A rental firm wants a six-rotor electric drone for inspection, mapping and patrol, about 150 a year. Their customers hire it by the week and treat it roughly, and most of the damage is a broken arm or motor. So a crew must be able to change a damaged arm on site, by hand, in two minutes, and must not be able to fit one whose motor turns the wrong way. One dead motor should end in a landing, not a fall. The pilot also needs a way to cut the power that doesn't rely on the autopilot.

The numbers: 1.6 m between opposite motors, the class their pilots are trained on. 10 kg of payload, and 15 kg ready to fly without it, because most permits stop at 25 kg. It flies on two of the packs they already own: 22.8 V, 32 Ah, 3.4 kg, 213 x 122 x 65 mm. Hover at full load should draw 2,900 W at most and last 20 minutes. Their cameras hang on four M4 screws at 155 x 60 mm, need 240 mm of height above the ground, and plug into a 12-pole M12 with 12 V, CAN and Ethernet. Keep rotor shake away from them. It works in rain and dust to IP43, on days up to 40 °C, and has to take a 1 m/s landing with some drift. Packed for the road, the body goes in a van locker 800 x 750 mm and 700 high; whatever comes off may travel beside it.

They'll pay about €15,000 without packs, so the airframe, meaning everything except motors, propellers and electronics, can cost us €2,500. We have machining, sheet metal, printing and paint in house, and regular suppliers for composites, castings, most plastic and rubber moulding, springs, tube work, textiles and circuit boards.

**Design reasoning**

**What the take-off mass asks of six rotors**

The brief adds up to 25 kg, but my running tally of an airframe at this price comes to about 17 kg with packs. I therefore size everything for 27 kg and deal with the excess in the check.

Motors on a 1,600 mm circle stand 800 mm from their neighbours, which caps the propeller. A 29 inch one (737 mm) leaves 63 mm between tips. Each rotor carries 44 N in hover. Momentum theory gives 287 W for that disc, or 1,720 W for six, and at 60 % overall efficiency about 2,900 W. A 24 inch propeller would need about 3,460 W, so it is out.

Hover takes about 1.7 N m at 2,500 rpm. I choose a flat outrunner of 100 rpm/V, rated 2.0 N m and 2.9 N m at peak, driving the propeller directly. A reducer would add wear and mass for nothing at this speed. Peak torque draws 2.9 / 0.0955 = 30 A, within the 40 A contacts and the 60 A controller. If one motor dies, the opposite one must idle and four carry 1.5 times their hover thrust. That needs about 2.55 N m, over the 2.0 rating but under the 2.9 peak: enough to land soon, with little left for control.

The packs go in series. At 45.6 V hover draws 64 A, where a parallel pair would draw 127 A in all and double the current in each arm's leads. A solid-state switch forms the series link. A latching button in the tail and the radio's kill output each open it on a wire of their own, past the autopilot. Fed through the autopilot, the radio would lose its kill whenever the autopilot's supply failed. So it takes its 5 V on its own lead, from the regulator that stays live when the switch opens. Each motor outlet gets its own 40 A fuse on the board, which isn't drawn, so a shorted arm does not take the others with it.

For strength I take a 2.5 g gust: 27 x 9.81 x 2.5 / 6 = 110 N up at each motor. To that I add a 30 N sideways push on a motor, and a 4 g landing of 1,060 N with drag at half of it.

**An arm that a stranger can change**

Folding arms are the obvious alternative. But from the joint to the far edge of the motor cup an arm is 526 mm long, and the joint stands only 478 mm above the floor, so it cannot fold straight down. A hinge also leaves the wiring to be undone when an arm breaks. I make the arms plug in, with power and signal contacts inside the joint.

A spigot enters a socket and a captive M42 x 1.5 collar draws its flange home in about five turns. One long close fit would jam in gritty hands. The spigot therefore has two short lands, 32 and 31 mm, which enter together over the last 6 mm. At 110 N the joint's face sees 110 x 474 = 52 N m, which the lands take as a couple 30 mm apart, about 1.7 kN. A key pin sits on top for anticlockwise arms and underneath for clockwise ones, so an arm goes home only in a socket of its own sense with its motor upright. The key is 2.5 mm into its slot before the contacts touch.

The arm is 35 x 1 mm 6061 tube, rolled upward on a 720 mm radius. The rise puts the propellers 605 mm above the ground, out of grass and away from hands at the payload. Just beyond the spigot the tube bears 110 x 434 / 883 = 54 MPa. All six tubes are one part, and all are white. Two red ones could show the front, but the key sorts arms by sense and not by colour, so one could end up at the back and mislead the pilot. A band of red film round the shell's nose marks the front instead.

At 900 a year the motor cup earns an injection mould, in glass-filled nylon with 2.4 mm walls and 0.6° of draft. An aluminium liner moulded into its neck keeps the plastic from creeping away from the bond.

**A skeleton inside a loose skin**

A carbon shell could carry the arms itself and would be lighter. Laid up by hand 150 times a year, it would eat most of the €2,500. An injection mould this size would not pay at 150 either. I choose rotational moulding in PA6, 2 mm thick and in one piece, and ask it to carry only the hatch, the tail pod, the antennas and small fittings. Nylon swells with damp: 0.45 % over the 304 mm from the centre to a stub's end is 1.4 mm. So the stubs stand 2.6 mm clear round the sockets, a sponge ring closes each 4 mm end gap, and the belly lies on foam.

The loads go through metal inside. Each socket continues as a 32 x 1 mm root tube held in two eyes on an upright 6 mm bracket. The worst root tube bears 110 x 669 / 732 = 100 MPa at its outer eye. The bracket's foot is screwed to the belly plate and its shoulder pushes on the edge of a support ring 80 mm higher: 110 x 741 / 80 = about 1,000 N, or 56 MPa on 6 x 3 mm. I estimate up to 245 MPa at the bracket's notches, so brackets are 7075 and most other plates 6061.

A plate on edge is weak in twist, so a push on a motor would swing the arm. A deck of 1.5 mm webs joins all six brackets just under the root tubes. Two removable ties close it at the ends of the packs, which leaves the way down to the electronics open.

Most of this is laser-cut sheet, drilled or reamed in jigs: no moulds, and cheap to change. Two 4 mm dowels in each root set the motor upright before the epoxy is injected.

**Legs, camera and heat**

The legs are bowed 16 x 2.5 mm 7075 tube, so they spring on landing. A 10 mm rail on each side clamps two legs together and takes their twist under drift, keeping most of it out of the belly plate.

The payload plate rests on four silicone bushes of 5.5 N/mm. That gives about 16 Hz with 2 kg and 7.5 Hz with 10 kg, against 35 to 42 turns a second in hover. Stiffer bushes would isolate light cameras poorly. The price is 4.5 mm of sag at 10 kg.

The cabin is closed against rain, so the radio and the payload regulator have aluminium cases, bedded in thermal paste on the 2 mm aluminium avionics floor. Windows elsewhere in the floor save weight, but under these two it stays whole. A window there would save 2 g and leave the case only a 3 mm rim and its ears to pass heat through.

**Putting it together**

Once the shell's small fittings are in, the belly plate is bonded on. The brackets go in through the hatch with their eyes and webs, then the avionics floor, built on the bench. Legs and payload mount follow, then the ring, the ties, and the sockets from outside. Finished harnesses go in plug first, and slit foam grommets close round them. The arms are built separately and plugged in before the propellers and packs go on. In service four thumb screws free the hatch, and the packs lift out of their straps.

**Check against the brief**

- 15 kg ready to fly: missed, at an estimated 17 kg. With 10 kg aboard it takes off at about 27 kg. Under a 25 kg permit it carries about 8 kg. Carbon would recover about 2 kg, and I have put price first. Is 8 kg enough for the firm, or would it pay for carbon?
- 10 kg payload: sized for, with its mount and bushes; to be tested in flight.
- 1.6 m between motors: met, 2 x 800 mm.
- Their packs: two of 213 x 122 x 65 mm fit, between padded stops 219 mm apart. But the model counts on signal pins and CAN in each. Do theirs have them?
- 2,900 W: no margin at 15 °C, and missed at 40 °C, where thinner air asks 2,870 x √(1.225 / 1.127) = 2,990 W. It needs the 2 kg that carbon would save: 25 kg draws about 2,660 W, to be tested. 20 minutes: 1,459 Wh x 0.8 / 2,990 W gives 23, to be tested.
- Camera screws and plug: met, with four M4 at 155 x 60 mm and a 12-pole M12 wired for 12 V, CAN and Ethernet. Height: met standing, 273 mm with the bushes sagged. In a hard landing legs and bushes give further, so a 240 mm camera is to be tested there, with the legs changed.
- Rotor shake: by calculation under a third passes at 2 kg, less at 10 kg; to be tested.
- Arm change: no tools; two minutes to be timed. Wrong sense: met. The key stops an upright arm; one turned upside down is stopped by its contact pins, before the collar reaches its thread.
- Dead motor: missed. 2.9 over 2.55 N m leaves only 14 % for control. The motors need more peak torque, to be worked out with their mass, then tested. The autopilot is set to give up heading, which four rotors can't hold. Power cut without the autopilot: missed. Neither the kill signal nor the radio's 5 V passes through the autopilot, but radio and autopilot share a regulator, so a short in the autopilot could take the kill with it. The autopilot's lead from that regulator needs a current limiter. If the radio's regulator fails, the kill is lost with the link, and the aircraft returns and lands by itself. The tail button lies inside the ring of rotors, so it is safe to reach only when they stand still.
- IP43: to be tested, with the open motors included.
- 40 °C: to be tested, the radio's case above all. Even with its whole foot on the floor it may reach 80 °C or more. If its maker allows less, the floor needs a thicker metal path to the belly plate than its five standoffs.
- 1 m/s landing: 13.5 J against an estimated 25 J in the legs, but the peak may pass the 4 g I sized for. Missed: a spring that peaks at 4 g gives 1² / (2 x 9.81) = 0.051 m, and a 240 mm camera leaves 33 mm. Over that travel the weight adds 27 x 9.81 x 0.051 = 13.5 J, and 27 J is more than these legs hold. They must be softer and taller, within the locker's spare 78 mm, and of a springier material such as glass fibre, then tested with drift.
- Locker, 800 x 750 mm and 700 high: met, 682 x 652 mm and 622 high.
- €2,500, and the €15,000 price: not costed; both need quotes before release. The moulded shell, the laser-cut plates and the common arm and cup serve both.

Two weak spots remain. The thumb screws come right out and can be lost; each needs a cord that ties it to the hatch. And the arms' first upright mode, about 20 Hz by estimate, is crossed each time the rotors run up. Its swing must be measured and, if it builds up, the propellers balanced more finely and run up faster.

The model that follows has neither the stronger motors nor the softer, taller legs, nor the limiter and the cords. It can't be released until all are put right and the mass is settled with the firm.

design.py (build123d, millimetres) builds the pieces and their assembly, and ends with product, the parts list, where each made piece names the folder of its shop programs. Its other words: bodies: what moves as one, the first standing still; joins: how the copies of a body hold; joints: a tree, each at 0 in the pose drawn; after: joints that move first; loose: taken away before the rest moves; cables: drawn only; order: each copy with the way it comes from, and how far; show: about six seconds of the product at work; comes_out: pulls right out; in_place: wound, tied or threaded where it sits; carries: the load of its use; yearly: how many are made in a year; spec: the ratings, loads, sizes and flows of such a product; drives: what moves each axis; tools: tool points with their payload; balances: it walks, flies, swims or balances. Part 1 of 4:

FILE: design.py
"""Industrial hexacopter, 1.6 m wheelbase. Tail toward +x; heights count from the plane of the arm sockets."""
import functools
import math
from bisect import bisect
from itertools import accumulate

from build123d import *


# Rotors 1 to 6: front right, right, rear right, rear left, left, front left
ROTOR_R = 800
ARM_ANGLES = (150, 90, 30, 330, 270, 210)
SPINS = (1, -1, 1, -1, 1, -1)  # 1 is anticlockwise from above
BLADE_ANGLES = (91, 86, 88, 92, 101, 87)
FRONT_ARMS, SIDE_ARMS = (0, 5), (1, 4)
BOND = 0.15  # adhesive line
CLEAR = {2.5: 2.9, 3: 3.4, 4: 4.5, 5: 5.5}  # clearance holes
SINK_D = 6.8  # countersink for ISO 10642 M3

# It is a thin fairing that carries no arm: its stubs stand clear round the six sockets, and it lies on foam, so that it can swell and shrink
WALL = 2
HULL = [  # x, half width, crown, keel; fullness across the roof, up the side, and below
    (-364, 3, 4, -4, 2, 2, 2), (-362, 13, 17, -14, 2, 2, 2), (-353, 28, 36, -30, 1.9, 2.2, 2), (-335, 45, 53, -50, 1.7, 2.4, 2),
    (-300, 67, 70, -81, 1.6, 2.6, 2), (-240, 97, 88, -122, 1.6, 2.8, 2.2), (-170, 122, 99, -150, 1.6, 3, 2.5),
    (-100, 135, 104, -161, 1.6, 3.2, 2.9), (-30, 139, 105, -163, 1.6, 3.3, 3.1), (50, 137, 100, -163, 1.6, 3.4, 3.1),
    (120, 129, 89, -155, 1.7, 3.5, 2.8), (180, 117, 74, -123, 1.9, 3.7, 2.4), (225, 106, 60, -78, 2.4, 3.9, 2.2),
    (250, 92, 49, -43, 3, 3.6, 2.2), (260, 54, 27, -21, 2.6, 2.6, 2.2), (262, 8, 4, -4, 2, 2, 2)]
SPINE_SHARE, SPINE_WIDTH = 0.05, 6  # the ridge along the crown
NOSE_BAND, FILM_T = (-345, -285), 0.3  # red film that marks the front; the arms can't, as they change places
VALLEY_XS, VALLEY = (160, 240, 290), (0.56, 0.25, 0.36)  # on each side of the tail: start, deepest and end; place, width and depth as shares of the section
STRAKE = [  # y, leading edge, trailing edge, top, underside, fullness
    (85, -240, 95, 50, -44, 2.6), (115, -234, 74, 43, -33, 2.8), (146, -213, 53, 36, -27, 3), (185, -156, 38, 30, -25, 3),
    (220, -102, 30, 27, -24, 3), (250, -56, 26, 25, -24, 2.8), (264, -34, 25, 24, -24, 2.3), (271, -19, 18, 18, -18, 2)]
STRAKE_BLEND = 14
STUB_D, STUB_END, STUB_SPARE = 44, 304, 8  # moulded longer and shut, then routed to length; the inside stays as moulded
SEAL_D, SEAL_BORE, SEAL_T, SEAL_FITTED = 45, 33.6, 6, 4  # a sponge ring on each routed end; it grips the socket, stretches over the flange, and is changed from outside
STUB_PLUG = (5.7, 1.5, 3.6, 4.2)  # head, its height, shank, barb. A stub floats, so its two black heads are plugs over the socket's screws
STUB_ROOTS = {30: (180, 12), 90: (240, 4), 150: (180, 5)}  # arm angle: start, blend
BOSS_D, BOSS_AT, BOSS_TOP, BOSS_EDGE, BOSS_BLEND = 28, (-3, 243), 35, 6, 2  # antenna seats
ANTENNA, SMA_D, SMA_PITCH, SMA_L, SMA_HOLE, SMA_TAIL = (27, 23, 70), 6.35, 0.706, 9.5, 6.5, 9  # foot, tip, height; SMA jack, 1/4-36
ANTENNA_WAIST = (24, 38)  # heights between which it narrows
SMA_FLANGE, SMA_SCREW_R, ANTENNA_SKIRT, NUT_PLATE = (12.7, 1.6), 6.1, (18.4, 3.5), (18, 3)  # SMA four-hole flange: the jack goes in, and comes out, from outside
BELLY_Z = -152
BELLY_PLATE, BELLY_CORNER = (230, 220, 3), 10
CUSHION_T, CUSHION = 2, [(-115, 50, 15), (-95, 70, 20), (0, 82, 60), (95, 68, 20), (112, 48, 15)]
SHELL_Z, PLATE_Z = BELLY_Z + CUSHION_T, BELLY_Z - BELLY_PLATE[2]
OPENING = [(-184, 36, 30), (-136, 88, 40), (88, 84, 40), (134, 56, 20)]  # x, y, corner radius

# Hatch
LID = [(-196, 0, 15), (-205, 28, 50), (-176, 90, 75), (-112, 109, 160), (140, 94, 45), (155, 0, 200)]
LID_T, GASKET_T, GASKET_FREE, GASKET_IN, GASKET_OUT = 1.9, 2.5, 4, 1, 7
FRAME_PLAY, FRAME_W, FRAME_H = 2, 3.5, 18  # a rib all round under the lid keeps it down on its gasket
KNOBS = [(-160, 81), (122, 78)]
KNOB_D, KNOB_H, KNOB_NECK_D, KNOB_NECK_H, KNOB_SHANK, KNOB_RELIEF = 10, 7, 8, 4, 13, (3, 2)
RIVET_D, RIVET_HEAD_D, RIVET_L, RIVET_THREAD, LID_HOLE = 6, 9, 15, (-3, -11), 5  # closed-end rivet nuts; their heads stop the lid

# Tail pod: it carries the satellite receiver and compass away from the power leads
STALK = [(40, 204, 46, 20), (66, 216, 37, 15), (86, 226, 28, 11), (115, 243, 25, 11)]  # z, x, half length, half width
STALK_BLEND, STALK_SUNK = 12, 0.4  # the blend at its foot runs out just under the roof, so that it ends in an edge
STALK_WALL, STALK_PEG_X, STALK_PEG_D, STALK_PEG_Z, STALK_BORE = 2, 218, 16, 56, 12  # the bore passes the receiver's plug
TAIL_X, TAIL_A, TAIL_B, TAIL_Z, TAIL_H, TAIL_WALL, TAIL_LIP, TAIL_LIP_H = 257, 61, 35, 120, 24, 1.8, 5, 7
DISH_RIM = 1.5
DISH = [(TAIL_Z - 8, 244, 32, 14), (TAIL_Z - 4.8, 252, 48, 25), (TAIL_Z - DISH_RIM, TAIL_X, TAIL_A, TAIL_B)]
TAIL_SCREW_ANGLE, TAIL_SCREW_H = 58, 3.5
GNSS = (60, 34, 11)

# Arm coupling, along the arm from the socket's mouth
MOUTH_R = 326
THREAD_D, THREAD_PITCH, THREAD_L, THREAD_LEAD = 42, 1.5, 8, 1.2  # M42 x 1.5, greased
GROOVE_D, GROOVE_W, CORD, SOCKET_FLANGE_D = 40, 2.5, 1.5, 42.2
RING_SQUEEZE = 0.12  # of the two greased O-rings at the collar, so that a hand feels it clamp
SOCKET_L, SOCKET_D, SOCKET_BORE, SOCKET_DEPTH, THROAT = 86, 34.7, 32, 37, 23  # 32 H7
NOSE_BORE, LAND_L, LAND_PLAY = 31, 6, 0.06  # 31 H7. The spigot goes in loose, and its two lands enter together over the last 6, so it cannot wedge
SEAL_Z, SEAL_FLANGE_T = STUB_END + SEAL_FITTED - MOUTH_R, 2
ROOT_D, ROOT_WALL, ROOT_LAP, ROOT_SEAT, ROOT_LEAD = 32, 1, 30, 32.2, 0.3
DOWEL_D, DOWEL_HOLE = 4, 4.03  # two upright dowels, in holes reamed in one jig, set each rotor's axis and lock its socket to its bracket
LAP_DOWEL_L, LAP_DOWEL_Z, ROOT_DOWEL_L, ROOT_DOWEL_IN, DOWEL_POINT = 35, -76, 45, 6, 1.2
CARRIER_SEAT, CARRIER_D, CARRIER_L, CARRIER_PIN_D, CARRIER_PIN_R = 25, 24.7, 12, 3.2, 9.2  # the carriers float, and have room to swell
CONTACT_D, CONTACT_R, CONTACT_CUP, CONTACT_PIN, CONTACT_PIN_D, CONTACT_GRIP = 5, 6.5, 5, 9, 3.5, 0.1
CONTACT_ANGLES = (120, 0, 240)  # signal, plus, minus
WIRES = ((2.2, "grey"), (3.5, "red"), (3.5, "black"))  # screened signal lead, 14 AWG plus and minus
LEADS = [(0, 7), (0, -4.5), (0, -9)]  # their places in a tube, up and across: beside the dowels, and above the rivet
GROMMET_T, GROMMET_GRIP, GROMMET_SLIT = 8, 1.6, 0.5  # foam, slit from each hole: it is put round the finished harness and pushed in
SPIGOT_NOSE, SPIGOT_FLANGE_D, SPIGOT_FLANGE, SPIGOT_TAIL = 36, 39.8, 2.5, 40
SPIGOT_D, NOSE_D = SOCKET_BORE - LAND_PLAY, NOSE_BORE - LAND_PLAY
SPIGOT_BORE, SPIGOT_STEP, SPIGOT_TAIL_BORE, SPIGOT_SHOULDER = 26, 28, 29.7, 2
KEY_D, KEY_L, KEY_Z, KEY_TIP, KEY_HOLE = 4, 6, -8.5, 17.3, 3.97  # the key is 2.5 into its way before the contacts meet
KEY_ANGLES = {1: 0, -1: 180}  # by sense of spin: an arm goes only into a socket of its own sense
KEYWAY_W, KEYWAY_L, KEYWAY_R = 4.1, 11.5, 1.5
PIN_ANGLES, ARM_PIN_Z = (45, -45), 24
STUB_PIN_Z, CARRIER_PIN_Z = -SOCKET_DEPTH - CARRIER_L / 2, CARRIER_L / 2 - SPIGOT_NOSE
COLLAR_D, COLLAR_L, COLLAR_LIP, COLLAR_BORE, COLLAR_SKIRT, COLLAR_RELIEF = 48, 23, 5, 35.6, 8, (42.4, 3)
GLAND_L = 2  # the groove for the O-ring on the arm lies in the middle of the lip
COLLAR_TOP = SPIGOT_FLANGE + COLLAR_LIP
FLUTES, FLUTE_D, FLUTE_DEPTH, FLUTE_L = 20, 6, 1, 15
LEAD = 0.5  # lead-in chamfers

ARM_D, ARM_WALL, ARM_BEND_AT, ARM_BEND_R, ARM_BEND, ARM_RUN_OUT = 35, 1, 400, 720, 21, 83
ARM_START = MOUTH_R + SPIGOT_FLANGE
ARM_PLUG_D = ARM_D - 2 * ARM_WALL - 2 * BOND
COLLAR_SKIRT_D, GLAND_D = (d + 2 * CORD * (1 - RING_SQUEEZE) for d in (GROOVE_D, ARM_D))
POD_Z, POD_WALL, POD_FLAT, POD_BLEND, DRAFT = 52, 2.4, 27, 5, 0.6
POD_ARCS = [(24, 84), (150, 14), (2, 50)]  # radius and angle, from the floor to the rim; the inside is straight for its core
NECK_L, NECK_LAP, NECK_GROMMET_Z = 28, 30, 15
LINER_D, LINER_WALL, LINER_IN, LINER_MITRE = 28, 1, 19.8, 16  # a tube moulded into the neck, which keeps it from creeping
NECK_RIVET, NECK_RIVET_HOLE, NECK_RIVET_Z = (3.2, 9.5, 6.5, 0.9), 3.3, -15  # ISO 15973, for the stack of 4.5 under the arm; it sets the motor upright while the bond cures
LUG_R, POST_D, POST_CAP, POST_RIB, POST_RIB_Y, WELL_D, LIMITER = 38, 12, 3, 1.8, 3.6, 8.4, (6, 4.3)  # four hollow posts carry the motor plate; steel sleeves take the screws' clamp
VENTS, VENT_R, VENT_D = 6, 17, 8
POD_PORT, POD_PORT_X, POD_PORT_H = (22, 26, 5), -27, 9  # the drive plug is plugged through it, so that no slack lies in the cup

# Rotor drive
MOTOR_Z, MOTOR_D, MOTOR_H, MOTOR_PCD, MOTOR_FOOT_D, MOTOR_HUB = 91, 90, 32, 40, 66, (48, 7)
SLOTS, POLES, SPOKES = 36, 42, 6
CORE_D, CORE_Z, CORE_H, YOKE, TOOTH_W, COIL = 82, 11, 10, (53, 59), 2, (8.5, 4.8, 15)
TUBE_D, TUBE_H, SHAFT_D, BEARING, BEARING_ZS = 29, 25, 15, (15, 24, 5), (3, 20)  # 6802
CLIP_D, CLIP_T, CLIP_GROOVE, SHAFT_END_Z = 18, 1, (14.3, 1.1), 0.5  # DIN 471 15 x 1 and its groove: it takes the rotor's thrust into the lower bearing
BELL_Z, BELL_RIM_Z, BELL_BORE, MAGNET_T = 8, 29, 86.4, 1.7
FLUX_RING_H, BELL_SPIGOT = 17, (84, 3)  # the bell's skirt is a steel ring behind the magnets, on a spigot of this bore and length
MOTOR_PLATE_T, MOTOR_PLATE_HUB, MOTOR_PLATE_BORE, MOTOR_PLATE_ARM = 4, 50, 30, 10
GUARD_W, GUARD_R = 20, 45  # a tongue of the plate lies between the leads and the bell
MOTOR_PLATE_Z = MOTOR_Z - MOTOR_PLATE_T
ESC, ESC_DROP, ESC_EAR_R, ESC_EAR = (34, 56, 15), 4, 34, (8, 6)
ESC_PLUG, ESC_PLUG_DROP, ESC_PIN, DRIVE_PINS, PHASE_PINS = (8, 18, 12), 10, (3.5, 6), (-5, 5), (-5, 0, 5)
PROP_D, PROP_PITCH, PROP_HUB, PROP_PCD, PILOT_D = 737, 221, (34, 8), 23, 10  # 29 x 8.7 inch
BLADE = [  # radius, leading edge, chord, thickness, share of the pitch angle, lift
    (8, 14, 28, 7, 0, 0), (26, 14.5, 29, 7, 0.03, 0), (46, 16, 33, 6.5, 0.3, 0), (70, 20, 49, 6, 0.72, 1), (98, 23, 63, 6, 0.92, 2),
    (130, 24, 66, 5.5, 1, 3), (180, 23, 60, 4.5, 1, 4), (238, 20, 51, 3.6, 1, 4.5), (295, 16, 41, 2.8, 1, 5), (342, 12, 31, 2.2, 1, 5),
    (360, 9, 25, 1.8, 1, 5), (366, 5, 17, 1.4, 1, 5), (PROP_D / 2, -1, 6, 0.8, 1, 5)]
DISC_D, DISC_T = 32, 2.5

# Wall brackets, support ring and tray. Two eyes take each arm's moment into its bracket, whose shoulder presses on the edge of the ring and whose foot pulls on the belly plate
BRACKET_T, LEDGE_Z, FOOT_L, FOOT_H, FOOT_PITCH, FOOT_HOLE = 6, -73, 26, 5, 14, 30
WEB_T, DECK_Z = 1.5, -21
DIAGONAL = dict(foot=94, seat=114, shoulder=126, column=148, face=187, top=DECK_Z - WEB_T, window=[(88, -135), (107, -135), (157, -74), (103, -99)])
SIDE = dict(foot=59, seat=61, shoulder=67.5, column=90, face=126, top=DECK_Z, window=[(53, -135), (70, -135), (103, -74), (58, -93)])
EYE_T, EYE_D, EYE_BORE, EYE_NECK, EYE_TAIL_W, EYE_FOOT_Z, EYE_SCREW_Z, ROOT_PAST = 5, 42, 32.4, (20, -24), 13, -49, -43, 1
TENON_Z, TENON_H, TENON_PLAY, EYE_LEAD, EYE_PORT = -32, 10, 0.4, 1, 2  # epoxy is injected at the port once the root tube is pinned
BRACKET_TAP, SEAT_EDGE, SHOULDER_RELIEF, SHOULDER_LEAD = 10, 7, 1.5, (1, 2)
RING_T, RING_END, RING_IN, RING_BAR = 3, 112, (194, 109, 14), 14
TRAY, TRAY_T, TONGUE, TRAY_SCREW = (212, 132, 12), 2, (-152, 44), (80, 61)
TRAY_Z = LEDGE_Z + RING_T
TRAY_TOP = TRAY_Z + TRAY_T
TRAY_SLOT, TRAY_SLOT_XS, TRAY_SLOT_Y = (34, 14), range(-84, 85, 21), 27
PACK, PACK_GAP, PAD, STRAP_X, STRAP_Y, STRAP_W, STRAP_T = (213, 65, 122), 5, (190, 60, 3), 55, 50, 20, 1.5
PACK_Y, PACK_Z = (PACK[1] + PACK_GAP) / 2, TRAY_TOP + PAD[2]
STOP_W, STOP_H, STOP_BEND, STOP_PAD = 30, 25, 2, (14, 26)  # a padded stop is bent up at each end of each pack
STOP_X = PACK[0] / 2 + PAD[2]
INLET_AT, INLET, INLET_DROP, INLET_EAR, INLET_POLE, PLUG_H = (-133, 28), (15, 30, 12), 12, 13, 8, 20

# Deck: a web on each bracket grips the necks of both its eyes and laps on to the next, so that the arms brace each other sideways
WEB_IN, WEB_OUT, WEB_KNEE, WEB_HORN, WEB_BAR, WEB_SCREW_IN = 72, 126, (120, 121), 16, 7, 6
WEB_LAP_IN, WEB_LAP_OUT, LAP_SCREW_XS, LAP_SCREW_Y, WEB_NOTCH = (44, 90), (56, 78), (51, 83), 78, 26
TIE_W, TIE_T, TIE_Y, FRONT_TIE_X, REAR_TIE_X = 9, 4, 46, 164, 129  # two ties close the deck round the packs, and are struts under lift; they come off for the floor and the ring
EAR_W, FRONT_EAR, REAR_EAR = 12, (FRONT_TIE_X, 170, 2), (REAR_TIE_X, 144, 8)  # a web's ear: x of its tie and of its heel, and the radius on each side of the inner eye

# Lower bay
SHANK = {3: 4.2, 4: 5.4, 5: 6.4}  # holes for clinch nuts, and for M3 standoffs
FLOOR_T, FLOOR_POST, FLOOR_POST_AT, NOSE_POST_X = 2, 16, (56, 41), -108
FLOOR_TOP = PLATE_Z + FLOOR_POST + FLOOR_T
FLOOR = [(-178, 34, 6), (-134, 34, 8), (-122, 53, 8), (-90, 53, 0), (-70, 70, 8), (70, 70, 8), (100, 30, 8)]
BOARD, BOARD_X, BOARD_HOLES, BOARD_POST = (100, 70, 2), -52, (45, 30), 8
BOARD_Z = FLOOR_TOP - FLOOR_T + BOARD_POST
BOARD_TOP = BOARD_Z + BOARD[2]
BOARD_INLET, OUTLET_XS, OUTLET_Y, FEED_X, FEED_YS = (-32, 17), (-4, 15, 34), 25, 42, (-11, 0, 11)
STANDBY_AT, SENSES_AT = (19, -9), [(-40, -4), (17, 7)]  # the avionics' inlet from the lower pack; outlets for the bus voltage, and for that pack's
XT60, XT60_PITCH, XT30, XT30_PITCH, SENSE_PLUG = (8.2, 16, 24), 7.2, (10.2, 5.2, 16), 5, (7.4, 5.8, 9)
SOLDER_HOLE, XT30_HOLE, TERMINAL_HOLE, TERMINAL = 4.5, 1.8, 8, (11, 12)  # XT60 contacts, XT30 pins, and the two screw terminals
CABLE_LUG_W, CABLE_LUG_T, CABLE_LUG_D, CABLE_LUG_L, CABLE_LUG_TURN = 10, 1.2, 7.5, 18, 20  # 8 AWG on M5
PILOT_X, AUTOPILOT, PILOT_PAD, PILOT_PADS = 52, (84, 44, 16), (12, 4), (32, 15)
MODULE, MODULE_AT, MODULE_EAR = (36, 20, 10), (36, 57), 22
SENSOR, SENSOR_AT, SENSOR_EAR, SENSOR_WINDOW, SENSOR_WINDOW_Z = (14, 30, 40), (-113, 28), 19, 14, 24
NUT_ROOM, POST_ROOM = 11, 7  # feet, nuts and standoffs pass through the shell: no screw clamps the nylon there
BREATHER_X, BREATHER_HOLE, BREATHER = 90, 6, (14, 0.4)  # the barometer's air, and the cabin's drain
SWITCH, SWITCH_X, SWITCH_EAR, SWITCH_STUD, SWITCH_BOSS = (20, 46, 14), -168, 28, 15, 2
JACK_X, JACK_D, JACK_L, JACK_NUT, JACK_SAG = 170, 16, 14, (24, 8), 0.25  # M12 payload socket with an M16 x 1.5 bush, behind the payload
BUTTON_D, BUTTON_L, BUTTON_NUT, BUTTON_SAG, PANEL_PLAY = 10, 17, (16, 5), 0.9, 0.5  # stop button in the tail

DAMPER_AT, DAMPER_D, DAMPER_H, DAMPER_BORE, DAMPER_NECK, DAMPER_LIP = (36, 94), 20, 20, 11, 15, (17, 2)
PILLAR, PILLAR_D, PILLAR_WALL, PILLAR_WASHER = 38, 7, 1, (20, 4.3, 1)
PAYLOAD_PLATE, PAYLOAD_HOLES, PAYLOAD_BAR, SPACER, SPACER_D = (84, 212, 3), (30, 77.5), 9, 30, 7.1  # 155 between the payload's screws; its face is under all other screws
PAYLOAD_Z = PLATE_Z - PILLAR + DAMPER_H
PAYLOAD_TOP = PAYLOAD_Z + PAYLOAD_PLATE[2]
LEG_X, LEG_SCREW_Y, LEG_SOCKET, LEG_BORE, LEG_UNDER = 62, 28, (20, 99, 22), 16.2, 12
RAIL_T, RAIL_Y, RAIL_H, RAIL_WAIST, RAIL_BORE = 10, 55, 11, 7, 16.1  # a rail on each side clamps two legs, and takes their twist as a beam
PINCH_X, JAW_END, RAIL_SLIT = 76.5, 82, 1.5
LEG_D, LEG_WALL, LEG_START, LEG_BEND_AT, LEG_BEND_R, LEG_BEND, LEG_RUN_OUT, LEG_LEAN, LEG_HOLE = 16, 2.5, 4, 60, 236, 82, 90, 5, 4.2
LEG_Z = PLATE_Z - LEG_UNDER
TEE_D, TEE_FOOT, TEE_H, TEE_SEAT, TEE_CROSS = 20, 8.5, 30, 9, 12.2
SKID_D, SKID_WALL, SKID_L, SLEEVE_D, SLEEVE_L, SKID_TIP = 12, 1.5, 600, 21, 190, 8


def sin(angle):
    return math.sin(math.radians(angle))


def cos(angle):
    return math.cos(math.radians(angle))


def corners(x, y):
    return [(x, y), (-x, y), (-x, -y), (x, -y)]


def polar(r, angle):
    return r * cos(angle), r * sin(angle)


def bent(start, radius, angle, run):
    """Where a tube is, along and across, after a straight to start, a bend and a further run."""
    return start + radius * sin(angle) + run * cos(angle), radius * (1 - cos(angle)) + run * sin(angle)


ARM_END = bent(ARM_BEND_AT, ARM_BEND_R, ARM_BEND, ARM_RUN_OUT)
NECK = Plane((ARM_END[0] - ROTOR_R, 0, ARM_END[1] - POD_Z), x_dir=(-sin(ARM_BEND), 0, cos(ARM_BEND)), z_dir=(cos(ARM_BEND), 0, sin(ARM_BEND)))
LINER_END = Plane(NECK.offset(LINER_IN).origin, x_dir=(0, 1, 0), z_dir=(cos(ARM_BEND - LINER_MITRE), 0, sin(ARM_BEND - LINER_MITRE)))
TAPER = sin(DRAFT) / cos(DRAFT)
SKID_Y, LEG_DROP = bent(LEG_BEND_AT, LEG_BEND_R, LEG_BEND, LEG_RUN_OUT + TEE_SEAT)
SKID_Z = LEG_Z - LEG_DROP * cos(LEG_LEAN)
TEE_SLANT = math.degrees(math.asin(sin(LEG_BEND) * sin(LEG_LEAN)))
STAND_H = SLEEVE_D / 2 - SKID_Z
BRACKETS = [SIDE if i in SIDE_ARMS else DIAGONAL for i in range(6)]
FEET = [polar(b["foot"], a) for a, b in zip(ARM_ANGLES, BRACKETS)]
FOOT_SCREWS = [polar(b["foot"] + side * FOOT_PITCH / 2, a) for a, b in zip(ARM_ANGLES, BRACKETS) for side in (-1, 1)]
RING_SCREWS = [polar(b["seat"], a) for a, b in zip(ARM_ANGLES, BRACKETS)]
RING_OUT = [(RING_END, (DIAGONAL["shoulder"] - RING_END * cos(ARM_ANGLES[2])) / sin(ARM_ANGLES[2]), 3),  # square to each shoulder
            ((DIAGONAL["shoulder"] - SIDE["shoulder"] * sin(ARM_ANGLES[2])) / cos(ARM_ANGLES[2]), SIDE["shoulder"], 3)]
LEG_SCREWS, PINCH_SCREWS, DAMPERS = corners(LEG_X, LEG_SCREW_Y), corners(PINCH_X, RAIL_Y), corners(*DAMPER_AT)
LAP_SCREWS = [spot for x in LAP_SCREW_XS for spot in corners(x, LAP_SCREW_Y)]
TIE_XS = (-FRONT_TIE_X, REAR_TIE_X)
TIE_HOLES = [(0, TIE_Y), (0, -TIE_Y)]
TIE_SCREWS = [(x, y) for x in TIE_XS for _, y in TIE_HOLES]
FLOOR_SCREWS = corners(*FLOOR_POST_AT) + [(NOSE_POST_X, 0)]
BELLY_HOLES = [(FEET, FOOT_HOLE), (LEG_SCREWS, NUT_ROOM), (FLOOR_SCREWS, POST_ROOM), ([(BREATHER_X, 0)], BREATHER_HOLE)]
BOSSES = [(BOSS_AT[0], side * BOSS_AT[1]) for side in (1, -1)]
BELLY_CLINCHES = [(LEG_SCREWS + DAMPERS, SHANK[4]), (PINCH_SCREWS, SHANK[5]), (FLOOR_SCREWS, SHANK[3])]
BELLY_WINDOWS = [([(29, 0), (-29, 0)], (38, 88)), ([(90, 0), (-90, 0)], (24, 62)), (corners(34, 65), (30, 22)), (corners(84, 86), (50, 37)),
                 (corners(103, 50), (12, 23)), ([(0, 95), (0, -95)], (48, 19))]
BOARD_SCREWS = [(BOARD_X + x, y) for x, y in corners(*BOARD_HOLES)]
MODULE_SCREWS = ([(x + dx, y) for x, y in corners(*MODULE_AT) for dx in (MODULE_EAR, -MODULE_EAR)]
                 + [(x, y + side * ear) for (x, y), ear in ((SENSOR_AT, SENSOR_EAR), ((SWITCH_X, 0), SWITCH_EAR)) for side in (1, -1)])
INLETS = [(INLET_AT[0], y) for y in (INLET_AT[1], -INLET_AT[1])]
INLET_SCREWS = [(x + dx, y) for x, y in INLETS for dx in (INLET_EAR, -INLET_EAR)]
OUTLETS = [(x, OUTLET_Y) for x in OUTLET_XS] + [(x, -OUTLET_Y) for x in OUTLET_XS[::-1]]
TERMINALS = [(BOARD_INLET[0], side * BOARD_INLET[1]) for side in (1, -1)]
FEEDS = [(FEED_X, y) for y in FEED_YS]
SWITCH_STUDS = [(0, SWITCH_STUD), (0, -SWITCH_STUD)]
DIAGONALS = (45, 135, 225, 315)
MOTOR_SCREWS = [polar(MOTOR_PCD / 2, a) for a in DIAGONALS]
LUGS = [polar(LUG_R, a) for a in DIAGONALS]
ESC_SCREWS = [(0, ESC_EAR_R), (0, -ESC_EAR_R)]
PROP_SCREWS = [polar(PROP_PCD / 2, a) for a in DIAGONALS]
SMA_SCREWS = [polar(SMA_SCREW_R, a) for a in DIAGONALS]
CONTACTS = [polar(CONTACT_R, a) for a in CONTACT_ANGLES]
ON_BASE = (Align.CENTER, Align.CENTER, Align.MIN)
UNDER = (Align.CENTER, Align.CENTER, Align.MAX)
FLIP = Rot(180, 0, 0)
COUPLING = Plane((MOUTH_R, 0, 0), x_dir=(0, 0, 1), z_dir=(1, 0, 0)).location
BUTTON_SEAT = Plane((HULL[-1][0], 0, 0), x_dir=(0, 1, 0), z_dir=(1, 0, 0))


# ---------------------------------------------------------------- sketches and lofts

def radial(r, z, angle):
    """A place on a cylinder about Z, its own Z pointing outward."""
    return Rot(0, 0, angle) * Pos(r, 0, z) * Rot(0, 90, 0)


def rounded(points):
    """A polygon of (x, y, corner radius)."""
    with BuildSketch() as sketch:
        with BuildLine():
            Polyline([p[:2] for p in points], close=True)
        make_face()
        for x, y, r in points:
            if r:
                fillet(sketch.vertices().sort_by_distance((x, y, 0))[0], r)
    return sketch.sketch


def both_sides(half):
    """A rounded polygon from its +y half, listed from front to rear."""
    return rounded([(x, -y, r) for x, y, r in half if y] + half[::-1])


def half_section(*points):
    """A section of (radius, z) to revolve about Z."""
    with BuildSketch(Plane.XZ) as sketch:
        with BuildLine():
            Polyline(points, close=True)
        make_face()
    return sketch.sketch


def even(rows, count, sizes):
    """Rows at even steps, on curves that pass through the given ones and never overshoot them."""
    steps = [math.hypot(b[0] - a[0], max(abs(v - u) for u, v in zip(a[1:sizes], b[1:sizes]))) for a, b in zip(rows, rows[1:])]
    rates = [[(v - u) / h for u, v in zip(a, b)] for a, b, h in zip(rows, rows[1:], steps)]
    slopes = [rates[0], *([2 * p * q / (p + q) if p * q > 0 else 0 for p, q in zip(a, b)] for a, b in zip(rates, rates[1:])), rates[-1]]
    out = []
    for i in range(count):
        s, k = i * sum(steps) / (count - 1), 0
        while k < len(steps) - 1 and s > steps[k]:
            s, k = s - steps[k], k + 1
        t, h = s / steps[k], steps[k]
        out.append([(1 + 2 * t) * (1 - t) ** 2 * a + t * (1 - t) ** 2 * h * p + t * t * (3 - 2 * t) * b + t * t * (t - 1) * h * q
                    for a, b, p, q in zip(rows[k], rows[k + 1], slopes[k], slopes[k + 1])])
    return out


def quarter(half, high, across, up, count, spine=0):
    """Points on a quarter of a full oval, from its middle to its widest line; closer together on a spine."""
    fine = [(half * sin(k / 2) ** (2 / across), cos(k / 2) ** (2 / up)) for k in range(180)] + [(half, 0)]
    fine = [(y, f * high * (1 - spine + spine * math.exp(0.6 - 0.6 * math.hypot(1, y / SPINE_WIDTH)))) for y, f in fine]
    run = [0, *accumulate(math.dist(a, b) for a, b in zip(fine, fine[1:]))]
    marks = [run[-1] * (k / count - (0.2 * sin(180 * k / count) if spine else 0)) for k in range(count)]
    spots = [(bisect(run, s) - 1, s) for s in marks]
    return [[a + (b - a) * (s - run[i]) / (run[i + 1] - run[i]) for a, b in zip(fine[i], fine[i + 1])] for i, s in spots] + [(half, 0)]


def shouldered(points, x):
    """Toward the tail the roof sinks beside the spine, and leaves a shoulder over each rear arm."""
    (start, deepest, end), (place, width, depth), half = VALLEY_XS, VALLEY, points[-1][0]
    depth *= sin(90 * max(0, min((x - start) / (deepest - start), (end - x) / (end - deepest)))) ** 2
    return [(y, z * (1 - depth * math.exp(-((y / half - place) / width) ** 2))) for y, z in points]


def oval(below, above):
    side = below + above[-2::-1]
    return side + [(-y, z) for y, z in side[-2:0:-1]]


def skin(rings, wall=0):
    """A smooth solid through sections across X; with wall, the one that lies so far inside it."""
    if wall:
        near = [(rings[max(i - 1, 0)], rings[min(i + 1, len(rings) - 1)]) for i in range(len(rings))]
        rings = [[p - wall * (ring[(j + 1) % len(ring)] - ring[j - 1]).cross(after[j] - before[j]).normalized() for j, p in enumerate(ring)]
                 for ring, (before, after) in zip(rings, near)]
        for end in (0, -1):
            x = sum(p.X for p in rings[end]) / len(rings[end])
            rings[end] = [Vector(x, p.Y, p.Z) for p in rings[end]]
    return Solid.make_loft([Wire([Edge.make_spline(r, periodic=True, parameters=list(range(len(r) + 1)))]) for r in rings])


@functools.cache
def hull(wall=0):
    return skin([[Vector(x, y, z) for y, z in oval(quarter(w, keel, n, n, 9), shouldered(quarter(w, crown, across, up, 14, SPINE_SHARE), x))]
                 for x, w, crown, keel, across, up, n in even(HULL, 36, 4)], wall)


def strake(wall):
    return skin([[Vector(y, u - (x0 + x1) / 2, z) for u, z in oval(quarter((x1 - x0) / 2, low, n, n, 10), quarter((x1 - x0) / 2, top, n, n, 10))]
                 for y, x0, x1, top, low, n in even(STRAKE, 14, 3)], wall).rotate(Axis.Z, 90)


def blended(body, limbs, radius):
    joined = body.fuse(*limbs)
    return joined.fillet(radius, new_edges(body, *limbs, combined=joined))


@functools.cache
def fuselage_form(wall=0):
    """Hull, strakes, stubs and antenna seats as one body, as moulded; with wall, the room inside."""
    wing = strake(wall)
    form = blended(hull(wall), [wing, wing.mirror(Plane.XZ)], STRAKE_BLEND + wall)
    for angle, (start, blend) in STUB_ROOTS.items():
        stub = Solid.make_cylinder(STUB_D / 2 - wall, STUB_END + STUB_SPARE - wall - start, Plane((start, 0, 0), x_dir=(0, 0, -1), z_dir=(1, 0, 0)))
        stub = stub.fillet(STUB_SPARE - 1 - wall, stub.edges().sort_by(Axis.X)[-1:])
        form = blended(form, [stub.rotate(Axis.Z, angle), stub.rotate(Axis.Z, -angle)], blend + wall)
    boss = Solid.make_cylinder(BOSS_D / 2 - wall, BOSS_TOP - wall, Plane((*BOSS_AT, 0), x_dir=(0, -1, 0), z_dir=(0, 0, 1)))
    boss = boss.fillet(BOSS_EDGE - wall, boss.edges().sort_by(Axis.Z)[-1:])
    form = blended(form, [boss, boss.mirror(Plane.XZ)], BOSS_BLEND + wall)
    return form.cut(Solid.make_box(800, 400, 50, Plane((-400, -200, SHELL_Z + wall - 50)))).solid()


@functools.cache
def knob_seats():
    """Places on the roof, square to it, for the four thumb screws."""
    hits = [max(hull().find_intersection_points(Axis((x, y, 0), (0, 0, 1))), key=lambda hit: hit[0].Z) for x, y in KNOBS]
    return [Plane((p.X, side * p.Y, p.Z), z_dir=(n.X, side * n.Y, n.Z)) for p, n in hits for side in (1, -1)]


@functools.cache
def jack_seat():
    """The payload socket's place under the tail, square to the hull."""
    p, n = min(hull().find_intersection_points(Axis((JACK_X, 0, 0), (0, 0, 1))), key=lambda hit: hit[0].Z)
    return Plane(p, x_dir=(0, 1, 0), z_dir=(n.X, 0, n.Z))


def stub_plug_seats():
    """Over the set screws of each socket's carrier: they go in there, and a plug shuts the hole."""
    return [Rot(0, 0, angle) * COUPLING * radial(STUB_D / 2, STUB_PIN_Z, a) for angle in ARM_ANGLES for a in PIN_ANGLES]


def tail_screw_seats():
    x, y = TAIL_A * cos(TAIL_SCREW_ANGLE), TAIL_B * sin(TAIL_SCREW_ANGLE)
    return [Plane((TAIL_X + u, v, TAIL_Z + TAIL_SCREW_H), z_dir=(u / TAIL_A ** 2, v / TAIL_B ** 2, 0)) for u, v in corners(x, y)]


# ---------------------------------------------------------------- fuselage, hatch and tail

def make_fuselage():
    outside, room, seats = fuselage_form(), fuselage_form(WALL), knob_seats()
    hatchway = Solid.extrude(both_sides(OPENING).face().moved(Pos(0, 0, 50)), (0, 0, 70))
    skins = [face for form in (outside, room) for face in (form.shell() - hatchway).faces()]
    rim = ((hatchway.shell() & outside) - room).faces()
    with BuildPart() as part:
        add(Solid(Shell(skins + rim)))
        with BuildPart(mode=Mode.SUBTRACT):
            with Locations([radial(STUB_END, 0, angle) for angle in ARM_ANGLES]):
                Cylinder(STUB_D / 2 + 1, STUB_SPARE + 1, align=ON_BASE)
            with Locations(stub_plug_seats()):
                Cylinder(CLEAR[3] / 2, 4 * WALL)
            with Locations([(x + u, y + v, BOSS_TOP) for x, y in BOSSES for u, v in SMA_SCREWS]):
                Cylinder(CLEAR[2.5] / 2, 4 * WALL)
            for places, d in ((seats, RIVET_D), ([(x, y, BOSS_TOP) for x, y in BOSSES], SMA_HOLE), ([jack_seat()], JACK_D + PANEL_PLAY), ([BUTTON_SEAT], BUTTON_D + PANEL_PLAY)):
                with Locations(places):
                    Cylinder(d / 2, 4 * WALL)
            with Locations((STALK_PEG_X, 0, STALK_PEG_Z - WALL)):
                Cylinder(STALK_PEG_D / 2 + 0.25, STALK_PEG_D, align=ON_BASE)
            for spots, d in BELLY_HOLES:
                with Locations([(x, y, SHELL_Z) for x, y in spots]):
                    Cylinder(d / 2, 3 * WALL)
    return part.part


def make_nose_band():
    """It goes all round, so that it shows from the ground too."""
    front, rear = NOSE_BAND
    with BuildPart() as part:
        with Locations(((front + rear) / 2, 0, 0)):
            Box(rear - front, 300, 300)
        add(hull(-BOND - FILM_T), mode=Mode.INTERSECT)
        add(hull(-BOND), mode=Mode.SUBTRACT)
    return part.part


def stub_seal_blank():
    with BuildSketch() as sketch:
        Circle(SEAL_D / 2)
        Circle(SEAL_BORE / 2, mode=Mode.SUBTRACT)
    return sketch.sketch


def make_stub_seal():
    """At its free size: half of its squeeze is drawn into the stub's end, and half into the socket's flange."""
    return plate(stub_seal_blank(), SEAL_T)


def nut_plate_blank():
    with BuildSketch() as sketch:
        Circle(NUT_PLATE[0] / 2)
        Circle(SMA_HOLE / 2, mode=Mode.SUBTRACT)
    return sketch.sketch


def make_nut_plate():
    """Bonded inside an antenna's seat, for the screws of the jack."""
    return plate(nut_plate_blank(), NUT_PLATE[1], [(SMA_SCREWS, 2.5)])


def make_hatch():
    outline, top, underside, seats = both_sides(LID), hull(-GASKET_T - LID_T), hull(-GASKET_T), knob_seats()
    with BuildPart() as part:
        extrude(outline, amount=150, dir=(0, 0, 1))
        add(top, mode=Mode.INTERSECT)
        add(underside, mode=Mode.SUBTRACT)
        with Locations(seats):
            Cylinder(LID_HOLE / 2, 12, mode=Mode.SUBTRACT)
    return part.part


def make_hatch_frame():
    opening, lid = both_sides(OPENING), hull(BOND - GASKET_T)
    with BuildPart() as part:
        with BuildSketch():
            offset(opening, -FRAME_PLAY)
            add(offset(opening, -FRAME_PLAY - FRAME_W, mode=Mode.PRIVATE), mode=Mode.SUBTRACT)
        extrude(amount=150, dir=(0, 0, 1))
        add(lid, mode=Mode.INTERSECT)
        add(lid.moved(Pos(0, 0, -FRAME_H)), mode=Mode.SUBTRACT)
    return part.part


def make_gasket():
    """At its free height: a third of its squeeze is drawn into the roof, the rest into the lid."""
    sunk = (GASKET_FREE - GASKET_T) / 3
    opening, top, roof = both_sides(OPENING), hull(sunk - GASKET_FREE), hull(sunk)
    with BuildPart() as part:
        with BuildSketch():
            offset(opening, GASKET_OUT)
            add(offset(opening, GASKET_IN, mode=Mode.PRIVATE), mode=Mode.SUBTRACT)
        extrude(amount=150, dir=(0, 0, 1))
        add(top, mode=Mode.INTERSECT)
        add(roof, mode=Mode.SUBTRACT)
    return part.part


def make_thumb_screw():
    r, neck, top, (relief_d, relief) = KNOB_D / 2, KNOB_NECK_D / 2, KNOB_NECK_H + KNOB_H, KNOB_RELIEF
    with BuildPart() as part:
        revolve(half_section((0, -KNOB_SHANK), (2 - LEAD, -KNOB_SHANK), (2, LEAD - KNOB_SHANK), (2, -relief), (relief_d / 2, -relief), (relief_d / 2, 0),
                             (neck, 0), (neck, KNOB_NECK_H), (r - LEAD, KNOB_NECK_H), (r, KNOB_NECK_H + LEAD), (r, top - 1), (r - 1, top), (0, top)), Axis.Z)
    return part.part


def ellipse_loft(rows, wall=0):
    """Through level ellipses (z, x, half length, half width)."""
    with BuildPart() as part:
        for z, x, a, b in rows:
            with BuildSketch(Plane((x, 0, z))):
                Ellipse(a - 1.5 * wall, b - wall)
        loft()
    return part.part


def make_tail_stalk():
    lip, footed = TAIL_WALL + 0.25, blended(hull(STALK_SUNK), [ellipse_loft(STALK).solid()], STALK_BLEND)
    with BuildPart() as part:
        add(footed - hull(-BOND))
        add(ellipse_loft(DISH))
        with BuildSketch(Plane((TAIL_X, 0, TAIL_Z))):
            Ellipse(TAIL_A, TAIL_B)
        extrude(amount=-DISH_RIM)
        with BuildSketch(Plane((TAIL_X, 0, TAIL_Z))):
            Ellipse(TAIL_A - lip, TAIL_B - lip)
            Ellipse(TAIL_A - lip - TAIL_LIP, TAIL_B - lip - TAIL_LIP, mode=Mode.SUBTRACT)
        extrude(amount=TAIL_LIP_H)
        with Locations((STALK_PEG_X, 0, STALK_PEG_Z)):
            Cylinder(STALK_PEG_D / 2, 11, align=ON_BASE)
        add(ellipse_loft(STALK[:-1] + [(TAIL_Z + 1, *STALK[-1][1:])], STALK_WALL + 0.5) - hull(-BOND - STALK_WALL), mode=Mode.SUBTRACT)
        with Locations((STALK_PEG_X, 0, STALK_PEG_Z)):
            Cylinder(STALK_BORE / 2, 20, align=ON_BASE, mode=Mode.SUBTRACT)
        with Locations(tail_screw_seats()):
            Cylinder(0.85, 9, align=UNDER, mode=Mode.SUBTRACT)
    return part.part


def dome(wall):
    a, b, top = TAIL_A - wall, TAIL_B - wall, TAIL_H - wall
    with BuildPart() as part:
        with BuildSketch(Plane.XZ):
            with BuildLine():
                Polyline((0, top), (0, -wall), (b, -wall), (b, TAIL_LIP_H))
                EllipticalCenterArc((0, TAIL_LIP_H), b, top - TAIL_LIP_H, start_angle=0, arc_size=90)
            make_face()
        revolve(axis=Axis.Z)
        scale(by=(a / b, 1, 1), about=(0, 0, 0))
    return part.part.moved(Pos(TAIL_X, 0, TAIL_Z))


def make_tail_cap():
    with BuildPart() as part:
        add(dome(0))
        add(dome(TAIL_WALL), mode=Mode.SUBTRACT)
        with Locations(tail_screw_seats()):
            Cylinder(1.25, 6, mode=Mode.SUBTRACT)
    return part.part


# ---------------------------------------------------------------- arm coupling

def socket_outside():
    """Diameter and z from the tail to the back of the seal's flange."""
    return [(SOCKET_D - 2 * LEAD, -SOCKET_L), (SOCKET_D, LEAD - SOCKET_L), (SOCKET_D, SEAL_Z), (SEAL_D, SEAL_Z)]


def socket_bore():
    """Diameter and z from the mouth to the floor of the carrier's seat."""
    step = LAND_L - SPIGOT_NOSE
    return [(SOCKET_BORE + 2 * LEAD, 0), (SOCKET_BORE, -LEAD), (SOCKET_BORE, step + 2 * LEAD), (NOSE_BORE, step), (NOSE_BORE, -SOCKET_DEPTH),
            (CARRIER_SEAT + 2 * LEAD, -SOCKET_DEPTH), (CARRIER_SEAT, -SOCKET_DEPTH - LEAD), (CARRIER_SEAT, -SOCKET_DEPTH - CARRIER_L)]


def socket_tail_bore():
    """Diameter and z from the tail to the back of the carrier's shoulder."""
    lap, back, bore = ROOT_LAP - SOCKET_L, -SOCKET_DEPTH - CARRIER_L - SPIGOT_SHOULDER, ROOT_D - 2 * ROOT_WALL
    return [(ROOT_SEAT + 2 * ROOT_LEAD, -SOCKET_L), (ROOT_SEAT, ROOT_LEAD - SOCKET_L), (ROOT_SEAT, lap), (bore, lap), (bore, back), (THROAT, back)]


def make_socket(spin):
    groove = -THREAD_L - GROOVE_W
    front = [(SEAL_D, SEAL_Z + SEAL_FLANGE_T), (SOCKET_FLANGE_D, SEAL_Z + SEAL_FLANGE_T), (SOCKET_FLANGE_D, groove), (GROOVE_D, groove), (GROOVE_D, -THREAD_L),
             (THREAD_D, -THREAD_L), (THREAD_D, -THREAD_LEAD), (THREAD_D - 2 * THREAD_LEAD, 0)]
    rear = [*socket_tail_bore(), (THROAT, -SOCKET_DEPTH - CARRIER_L)][::-1]
    with BuildPart() as part:
        revolve(half_section(*[(d / 2, z) for d, z in socket_outside() + front + socket_bore() + rear]), Axis.Z)
        with BuildSketch(), Locations(Rot(0, 0, KEY_ANGLES[spin])):
            RectangleRounded(KEY_TIP + KEYWAY_R, KEYWAY_W, KEYWAY_R, align=(Align.MIN, Align.CENTER))
        extrude(amount=-KEYWAY_L, mode=Mode.SUBTRACT)
        with Locations([radial(SOCKET_D / 2, STUB_PIN_Z, a) for a in PIN_ANGLES]):
            Cylinder(1.5, 14, mode=Mode.SUBTRACT)
        with Locations(radial(0, LAP_DOWEL_Z, 0)):
            Hole(DOWEL_HOLE / 2, SOCKET_D)
    return part.part


def spigot_nose():
    """Diameter and z from the tip to the flange."""
    return [(NOSE_D - 2 * LEAD, -SPIGOT_NOSE), (NOSE_D, 2 * LEAD - SPIGOT_NOSE), (NOSE_D, -LAND_L), (SPIGOT_D, 2 * LEAD - LAND_L), (SPIGOT_D, 0)]


def make_spigot(spin):
    seat = CARRIER_L - SPIGOT_NOSE
    with BuildPart() as part:
        revolve(half_section(
            *[(d / 2, z) for d, z in spigot_nose()], (SPIGOT_FLANGE_D / 2, 0),
            (SPIGOT_FLANGE_D / 2, SPIGOT_FLANGE), (ARM_PLUG_D / 2, SPIGOT_FLANGE), (ARM_PLUG_D / 2, SPIGOT_TAIL - LEAD), (ARM_PLUG_D / 2 - LEAD, SPIGOT_TAIL),
            (SPIGOT_TAIL_BORE / 2 + LEAD, SPIGOT_TAIL), (SPIGOT_TAIL_BORE / 2, SPIGOT_TAIL - LEAD), (SPIGOT_TAIL_BORE / 2, SPIGOT_STEP), (SPIGOT_BORE / 2, SPIGOT_STEP),
            (SPIGOT_BORE / 2, seat + SPIGOT_SHOULDER), (THROAT / 2, seat + SPIGOT_SHOULDER),
            (THROAT / 2, seat), (CARRIER_SEAT / 2, seat), (CARRIER_SEAT / 2, LEAD - SPIGOT_NOSE), (CARRIER_SEAT / 2 + LEAD, -SPIGOT_NOSE)), Axis.Z)
        with Locations(radial(NOSE_D / 2, KEY_Z, KEY_ANGLES[spin])):
            Cylinder(KEY_HOLE / 2, 10, mode=Mode.SUBTRACT)
        with Locations([radial(ARM_PLUG_D / 2, ARM_PIN_Z, a) for a in PIN_ANGLES] + [radial(NOSE_D / 2, CARRIER_PIN_Z, PIN_ANGLES[0])]):
            Cylinder(1.5, 10, mode=Mode.SUBTRACT)
    return part.part

def make_collar():
    r, foot, (relief_d, relief), gland = COLLAR_D / 2, COLLAR_TOP - COLLAR_L, COLLAR_RELIEF, SPIGOT_FLANGE + (COLLAR_LIP - GLAND_L) / 2
    with BuildPart() as part:
        revolve(half_section(
            (r - LEAD, foot), (r, foot + LEAD), (r, COLLAR_TOP - 1), (r - 1, COLLAR_TOP), (COLLAR_BORE / 2, COLLAR_TOP), (COLLAR_BORE / 2, gland + GLAND_L),
            (GLAND_D / 2, gland + GLAND_L), (GLAND_D / 2, gland), (COLLAR_BORE / 2, gland), (COLLAR_BORE / 2, SPIGOT_FLANGE),
            (relief_d / 2, SPIGOT_FLANGE), (relief_d / 2, SPIGOT_FLANGE - relief), (THREAD_D / 2, SPIGOT_FLANGE - relief), (THREAD_D / 2, foot + COLLAR_SKIRT),
            (COLLAR_SKIRT_D / 2, foot + COLLAR_SKIRT), (COLLAR_SKIRT_D / 2, foot + LEAD), (COLLAR_SKIRT_D / 2 + LEAD, foot)), Axis.Z)
        with BuildSketch(Plane.XY.offset(COLLAR_TOP)):
            with PolarLocations(r - FLUTE_DEPTH + FLUTE_D / 2, FLUTES):
                Circle(FLUTE_D / 2)
        extrude(amount=-FLUTE_L, mode=Mode.SUBTRACT)
    return part.part


def make_carrier():
    with BuildPart() as part:
        Cylinder(CARRIER_D / 2, CARRIER_L)
        chamfer(part.edges().filter_by(GeomType.CIRCLE), LEAD)
        with Locations(CONTACTS):
            Hole((CONTACT_D - CONTACT_GRIP) / 2)
        with Locations([radial(CARRIER_PIN_R, 0, a) for a in PIN_ANGLES]):
            Cylinder(CARRIER_PIN_D / 2, 6, align=ON_BASE, mode=Mode.SUBTRACT)
    return part.part


def grommet_blank(bore):
    """It shuts a tube's mouth, and holds the three leads off its edge. Drawn at its free size: the tube squeezes it, and shuts its slits."""
    with BuildSketch() as sketch:
        Circle((bore + GROMMET_GRIP) / 2)
        for spot, (d, _), slit in zip(LEADS, WIRES, (90, 180, 0)):
            with Locations(spot):
                Circle(d / 2, mode=Mode.SUBTRACT)
                with Locations(Rot(0, 0, slit)):
                    Rectangle(bore, GROMMET_SLIT, align=(Align.MIN, Align.CENTER), mode=Mode.SUBTRACT)
    return sketch.sketch


def make_root_grommet():
    return plate(grommet_blank(ROOT_D - 2 * ROOT_WALL), GROMMET_T)


def make_arm_grommet():
    return plate(grommet_blank(LINER_D - 2 * LINER_WALL), GROMMET_T)


def root_end(bracket):
    return bracket["column"] - EYE_T - ROOT_PAST


def root_length(bracket):
    return MOUTH_R - SOCKET_L + ROOT_LAP - root_end(bracket)


def root_dowels(bracket):
    """How far the two dowels lie from the tube's outer end."""
    outer = ROOT_LAP - SOCKET_L
    return outer - LAP_DOWEL_Z, MOUTH_R + outer - bracket["column"] - ROOT_DOWEL_IN


def tube(d, wall, length):
    with BuildPart() as part:
        with BuildSketch():
            Circle(d / 2)
            Circle(d / 2 - wall, mode=Mode.SUBTRACT)
        extrude(amount=length)
    return part.part


def root_tube(bracket):
    with BuildPart() as part:
        add(tube(ROOT_D, ROOT_WALL, root_length(bracket)))
        chamfer(part.edges().filter_by(GeomType.CIRCLE).group_by(SortBy.RADIUS)[-1], ROOT_LEAD)
        with Locations([radial(0, z, 0) for z in root_dowels(bracket)]):
            Hole(DOWEL_HOLE / 2, ROOT_D)
    return part.part


def make_diagonal_root_tube():
    return root_tube(DIAGONAL)


def make_side_root_tube():
    return root_tube(SIDE)


# ---------------------------------------------------------------- arm and pod

def bent_tube(d, wall, start, bend_at, radius, angle, run):
    """Along +X, bent toward +Z."""
    with BuildPart() as part:
        with BuildLine(Plane.XZ) as path:
            Line((start, 0), (bend_at, 0))
            JernArc((bend_at, 0), (1, 0), radius, angle)
            Line(bent(bend_at, radius, angle, 0), bent(bend_at, radius, angle, run))
        with BuildSketch(Plane.YZ.offset(start)):
            Circle(d / 2)
            Circle(d / 2 - wall, mode=Mode.SUBTRACT)
        sweep(path=path.line)
    return part.part


def make_arm():
    with BuildPart() as part:
        add(bent_tube(ARM_D, ARM_WALL, ARM_START, ARM_BEND_AT, ARM_BEND_R, ARM_BEND, ARM_RUN_OUT))
        with Locations([COUPLING * radial(ARM_D / 2, ARM_PIN_Z, a) for a in PIN_ANGLES]):
            Cylinder(CLEAR[3] / 2, 6, mode=Mode.SUBTRACT)
        with Locations(Pos(ROTOR_R, 0, POD_Z) * NECK.location * radial(ARM_D / 2, NECK_RIVET_Z, 180)):
            Cylinder(NECK_RIVET_HOLE / 2, 6, mode=Mode.SUBTRACT)
    return part.part


def pod_side(inset, arcs):
    """The cup from the middle of its floor upward: x is the radius, y the height."""
    with BuildLine() as side:
        edge = Line((0, inset), (POD_FLAT, inset))
        for radius, angle in arcs:
            edge = JernArc(edge @ 1, edge % 1, radius - inset, angle)
    return side.wire()


def pod_height():
    return (pod_side(0, POD_ARCS) @ 1).Y


def pod_form():
    """The cup and its neck, before they are hollowed."""
    side = pod_side(0, POD_ARCS)
    with BuildPart() as part:
        with BuildSketch(Plane.XZ):
            with BuildLine():
                add(side)
                Polyline(side @ 1, (0, pod_height()), side @ 0)
            make_face()
        revolve(axis=Axis.Z)
        with Locations(NECK):
            Cylinder(ARM_D / 2, NECK_L, align=ON_BASE)
        fillet(part.edges(Select.NEW), POD_BLEND)
        with BuildSketch(NECK):
            Circle(ARM_PLUG_D / 2)
        extrude(amount=-NECK_LAP)
        chamfer(part.faces().sort_by(Axis(NECK.origin, NECK.z_dir))[0].edges(), LEAD)
    return part.part


def pod_post():
    """Two ribs tie it to the wall. Their roots at the wall are drawn without the tool's R0.6"""
    seat = MOTOR_PLATE_Z - POD_Z
    with BuildPart() as part:
        with BuildSketch(Plane.XY.offset(seat)) as top:
            Circle(POST_D / 2)
            with Locations((0, POST_RIB_Y), (0, -POST_RIB_Y)):
                Rectangle(POST_D + 2, POST_RIB, align=(Align.MIN, Align.CENTER))
            fillet([v for v in top.vertices() if 1 < v.X < POST_D / 2 - 0.01], 1)
        extrude(amount=-seat, taper=-DRAFT)
    return part.part


def pod_room():
    """The inside of the cup, round its four posts and their ribs, and flat at the liner's end."""
    side, top, post = pod_side(POD_WALL, [(POD_ARCS[0][0], 90 - DRAFT)]), pod_height(), pod_post()
    with BuildPart() as part:
        with BuildSketch(Plane.XZ):
            with BuildLine():
                add(side)
                Polyline(side @ 1, ((side @ 1).X + (top - (side @ 1).Y) * TAPER, top), (0, top), side @ 0)
            make_face()
        revolve(axis=Axis.Z)
        split(bisect_by=LINER_END)
        with PolarLocations(LUG_R, len(LUGS), DIAGONALS[0]):
            add(post, mode=Mode.SUBTRACT)
    return part.part


def pod_wells():
    """What opens downward: the screws' wells, the vents that also drain it, and the port under the drive plug."""
    seat = MOTOR_PLATE_Z - POD_Z
    with BuildPart() as part:
        with Locations(LUGS):
            Cone(WELL_D / 2 + (seat - POST_CAP) * TAPER, WELL_D / 2, seat - POST_CAP, align=ON_BASE)
            Cylinder(LIMITER[0] / 2, seat, align=ON_BASE)
        with Locations((0, 0), *(polar(VENT_R, 360 * k / VENTS) for k in range(VENTS) if 2 * k != VENTS)):
            Cylinder(VENT_D / 2, POD_WALL, align=ON_BASE)
        with BuildSketch(), Locations((POD_PORT_X, 0)):
            RectangleRounded(*POD_PORT)
        extrude(amount=POD_PORT_H, taper=DRAFT)
    return part.part


def liner_stock(wall):
    """Along Z from the end of the arm, its long side toward +x."""
    with BuildPart() as part:
        with BuildSketch(Plane.XY.offset(-NECK_LAP)):
            Circle(LINER_D / 2)
            if wall:
                Circle(LINER_D / 2 - wall, mode=Mode.SUBTRACT)
        extrude(amount=NECK_LAP + NECK_L)
        split(bisect_by=Plane((0, 0, LINER_IN), z_dir=(sin(LINER_MITRE), 0, -cos(LINER_MITRE))))
    return part.part


def make_neck_liner():
    with BuildPart() as part:
        add(liner_stock(LINER_WALL))
        with Locations(radial(LINER_D / 2, NECK_RIVET_Z, 180)):
            Cylinder(NECK_RIVET_HOLE / 2, 4, mode=Mode.SUBTRACT)
    return part.part


def make_pod():
    form, hollows = pod_form(), (pod_room(), pod_wells(), NECK.location * liner_stock(0))
    with BuildPart() as part:
        add(form)
        for hollow in hollows:
            add(hollow, mode=Mode.SUBTRACT)
        with Locations(NECK.location * radial(ARM_PLUG_D / 2, NECK_RIVET_Z, 180)):
            Cylinder(NECK_RIVET_HOLE / 2, 8, mode=Mode.SUBTRACT)
    return part.part


def plate(blank, thickness, holes=(), sunk=()):
    """A flat piece with drilled holes (spots, diameter), and countersunk ones for M3 in its top."""
    with BuildPart() as part:
        extrude(blank, amount=thickness, dir=(0, 0, 1))
        for spots, d in holes:
            with Locations([(x, y, thickness) for x, y in spots]):
                Hole(d / 2)
        if sunk:
            with Locations([(x, y, thickness) for x, y in sunk]):
                CounterSinkHole(CLEAR[3] / 2, SINK_D / 2, counter_sink_angle=90)
    return part.part


def motor_plate_blank():
    with BuildSketch() as sketch:
        Circle(MOTOR_PLATE_HUB / 2)
        for spot in LUGS + ESC_SCREWS:
            SlotCenterPoint((0, 0), spot, MOTOR_PLATE_ARM)
        RectangleRounded(GUARD_R, GUARD_W, 5, align=(Align.MAX, Align.CENTER))
        fillet([v for v in sketch.vertices() if abs(math.hypot(v.X, v.Y) - MOTOR_PLATE_HUB / 2) < 0.01 and abs(v.Y) > 1], 2)
        Circle(MOTOR_PLATE_BORE / 2, mode=Mode.SUBTRACT)
        with Locations(MOTOR_SCREWS):
            Circle(CLEAR[4] / 2, mode=Mode.SUBTRACT)
    return sketch.sketch


def make_motor_plate():
    return plate(motor_plate_blank(), MOTOR_PLATE_T, [(LUGS, 4), (ESC_SCREWS, 3)])


def make_propeller_disc():
    with BuildPart() as part:
        Cylinder(DISC_D / 2, DISC_T, align=ON_BASE)
        chamfer(part.edges().sort_by(Axis.Z)[-1], 2 * LEAD)
        Hole(PILOT_D / 2)
        with Locations(PROP_SCREWS):
            Hole(CLEAR[3] / 2)
    return part.part


# ---------------------------------------------------------------- cabin

def bracket_blank(foot, seat, shoulder, column, face, top, window):
    """x is the distance from the middle of the aircraft, y the height."""
    toe, heel, neck = foot - FOOT_L / 2, foot + FOOT_L / 2, EYE_FOOT_Z - 1
    outline = rounded([(toe, BELLY_Z, 0), (heel, BELLY_Z, 0), (heel, BELLY_Z + FOOT_H, 3), (face, neck, 0), (face, top, 0), (column, top, 0),
                       (column, neck - 3, 8), (shoulder + SHOULDER_LEAD[0], TRAY_Z + SHOULDER_LEAD[1], 0), (shoulder, TRAY_Z, 0), (shoulder, LEDGE_Z, 0),
                       (seat - SEAT_EDGE, LEDGE_Z, 2), (toe, BELLY_Z + 2 * BRACKET_TAP, 12)])
    opening = rounded([(r, z, 4) for r, z in window])
    with BuildSketch() as sketch:
        add(outline)
        with Locations(((column + face) / 2, TENON_Z)):
            Rectangle(face - column + 2 * EYE_T, TENON_H)
        add(opening, mode=Mode.SUBTRACT)
        with Locations((shoulder - SHOULDER_RELIEF, LEDGE_Z)):
            Circle(SHOULDER_RELIEF, mode=Mode.SUBTRACT)
    return sketch.sketch
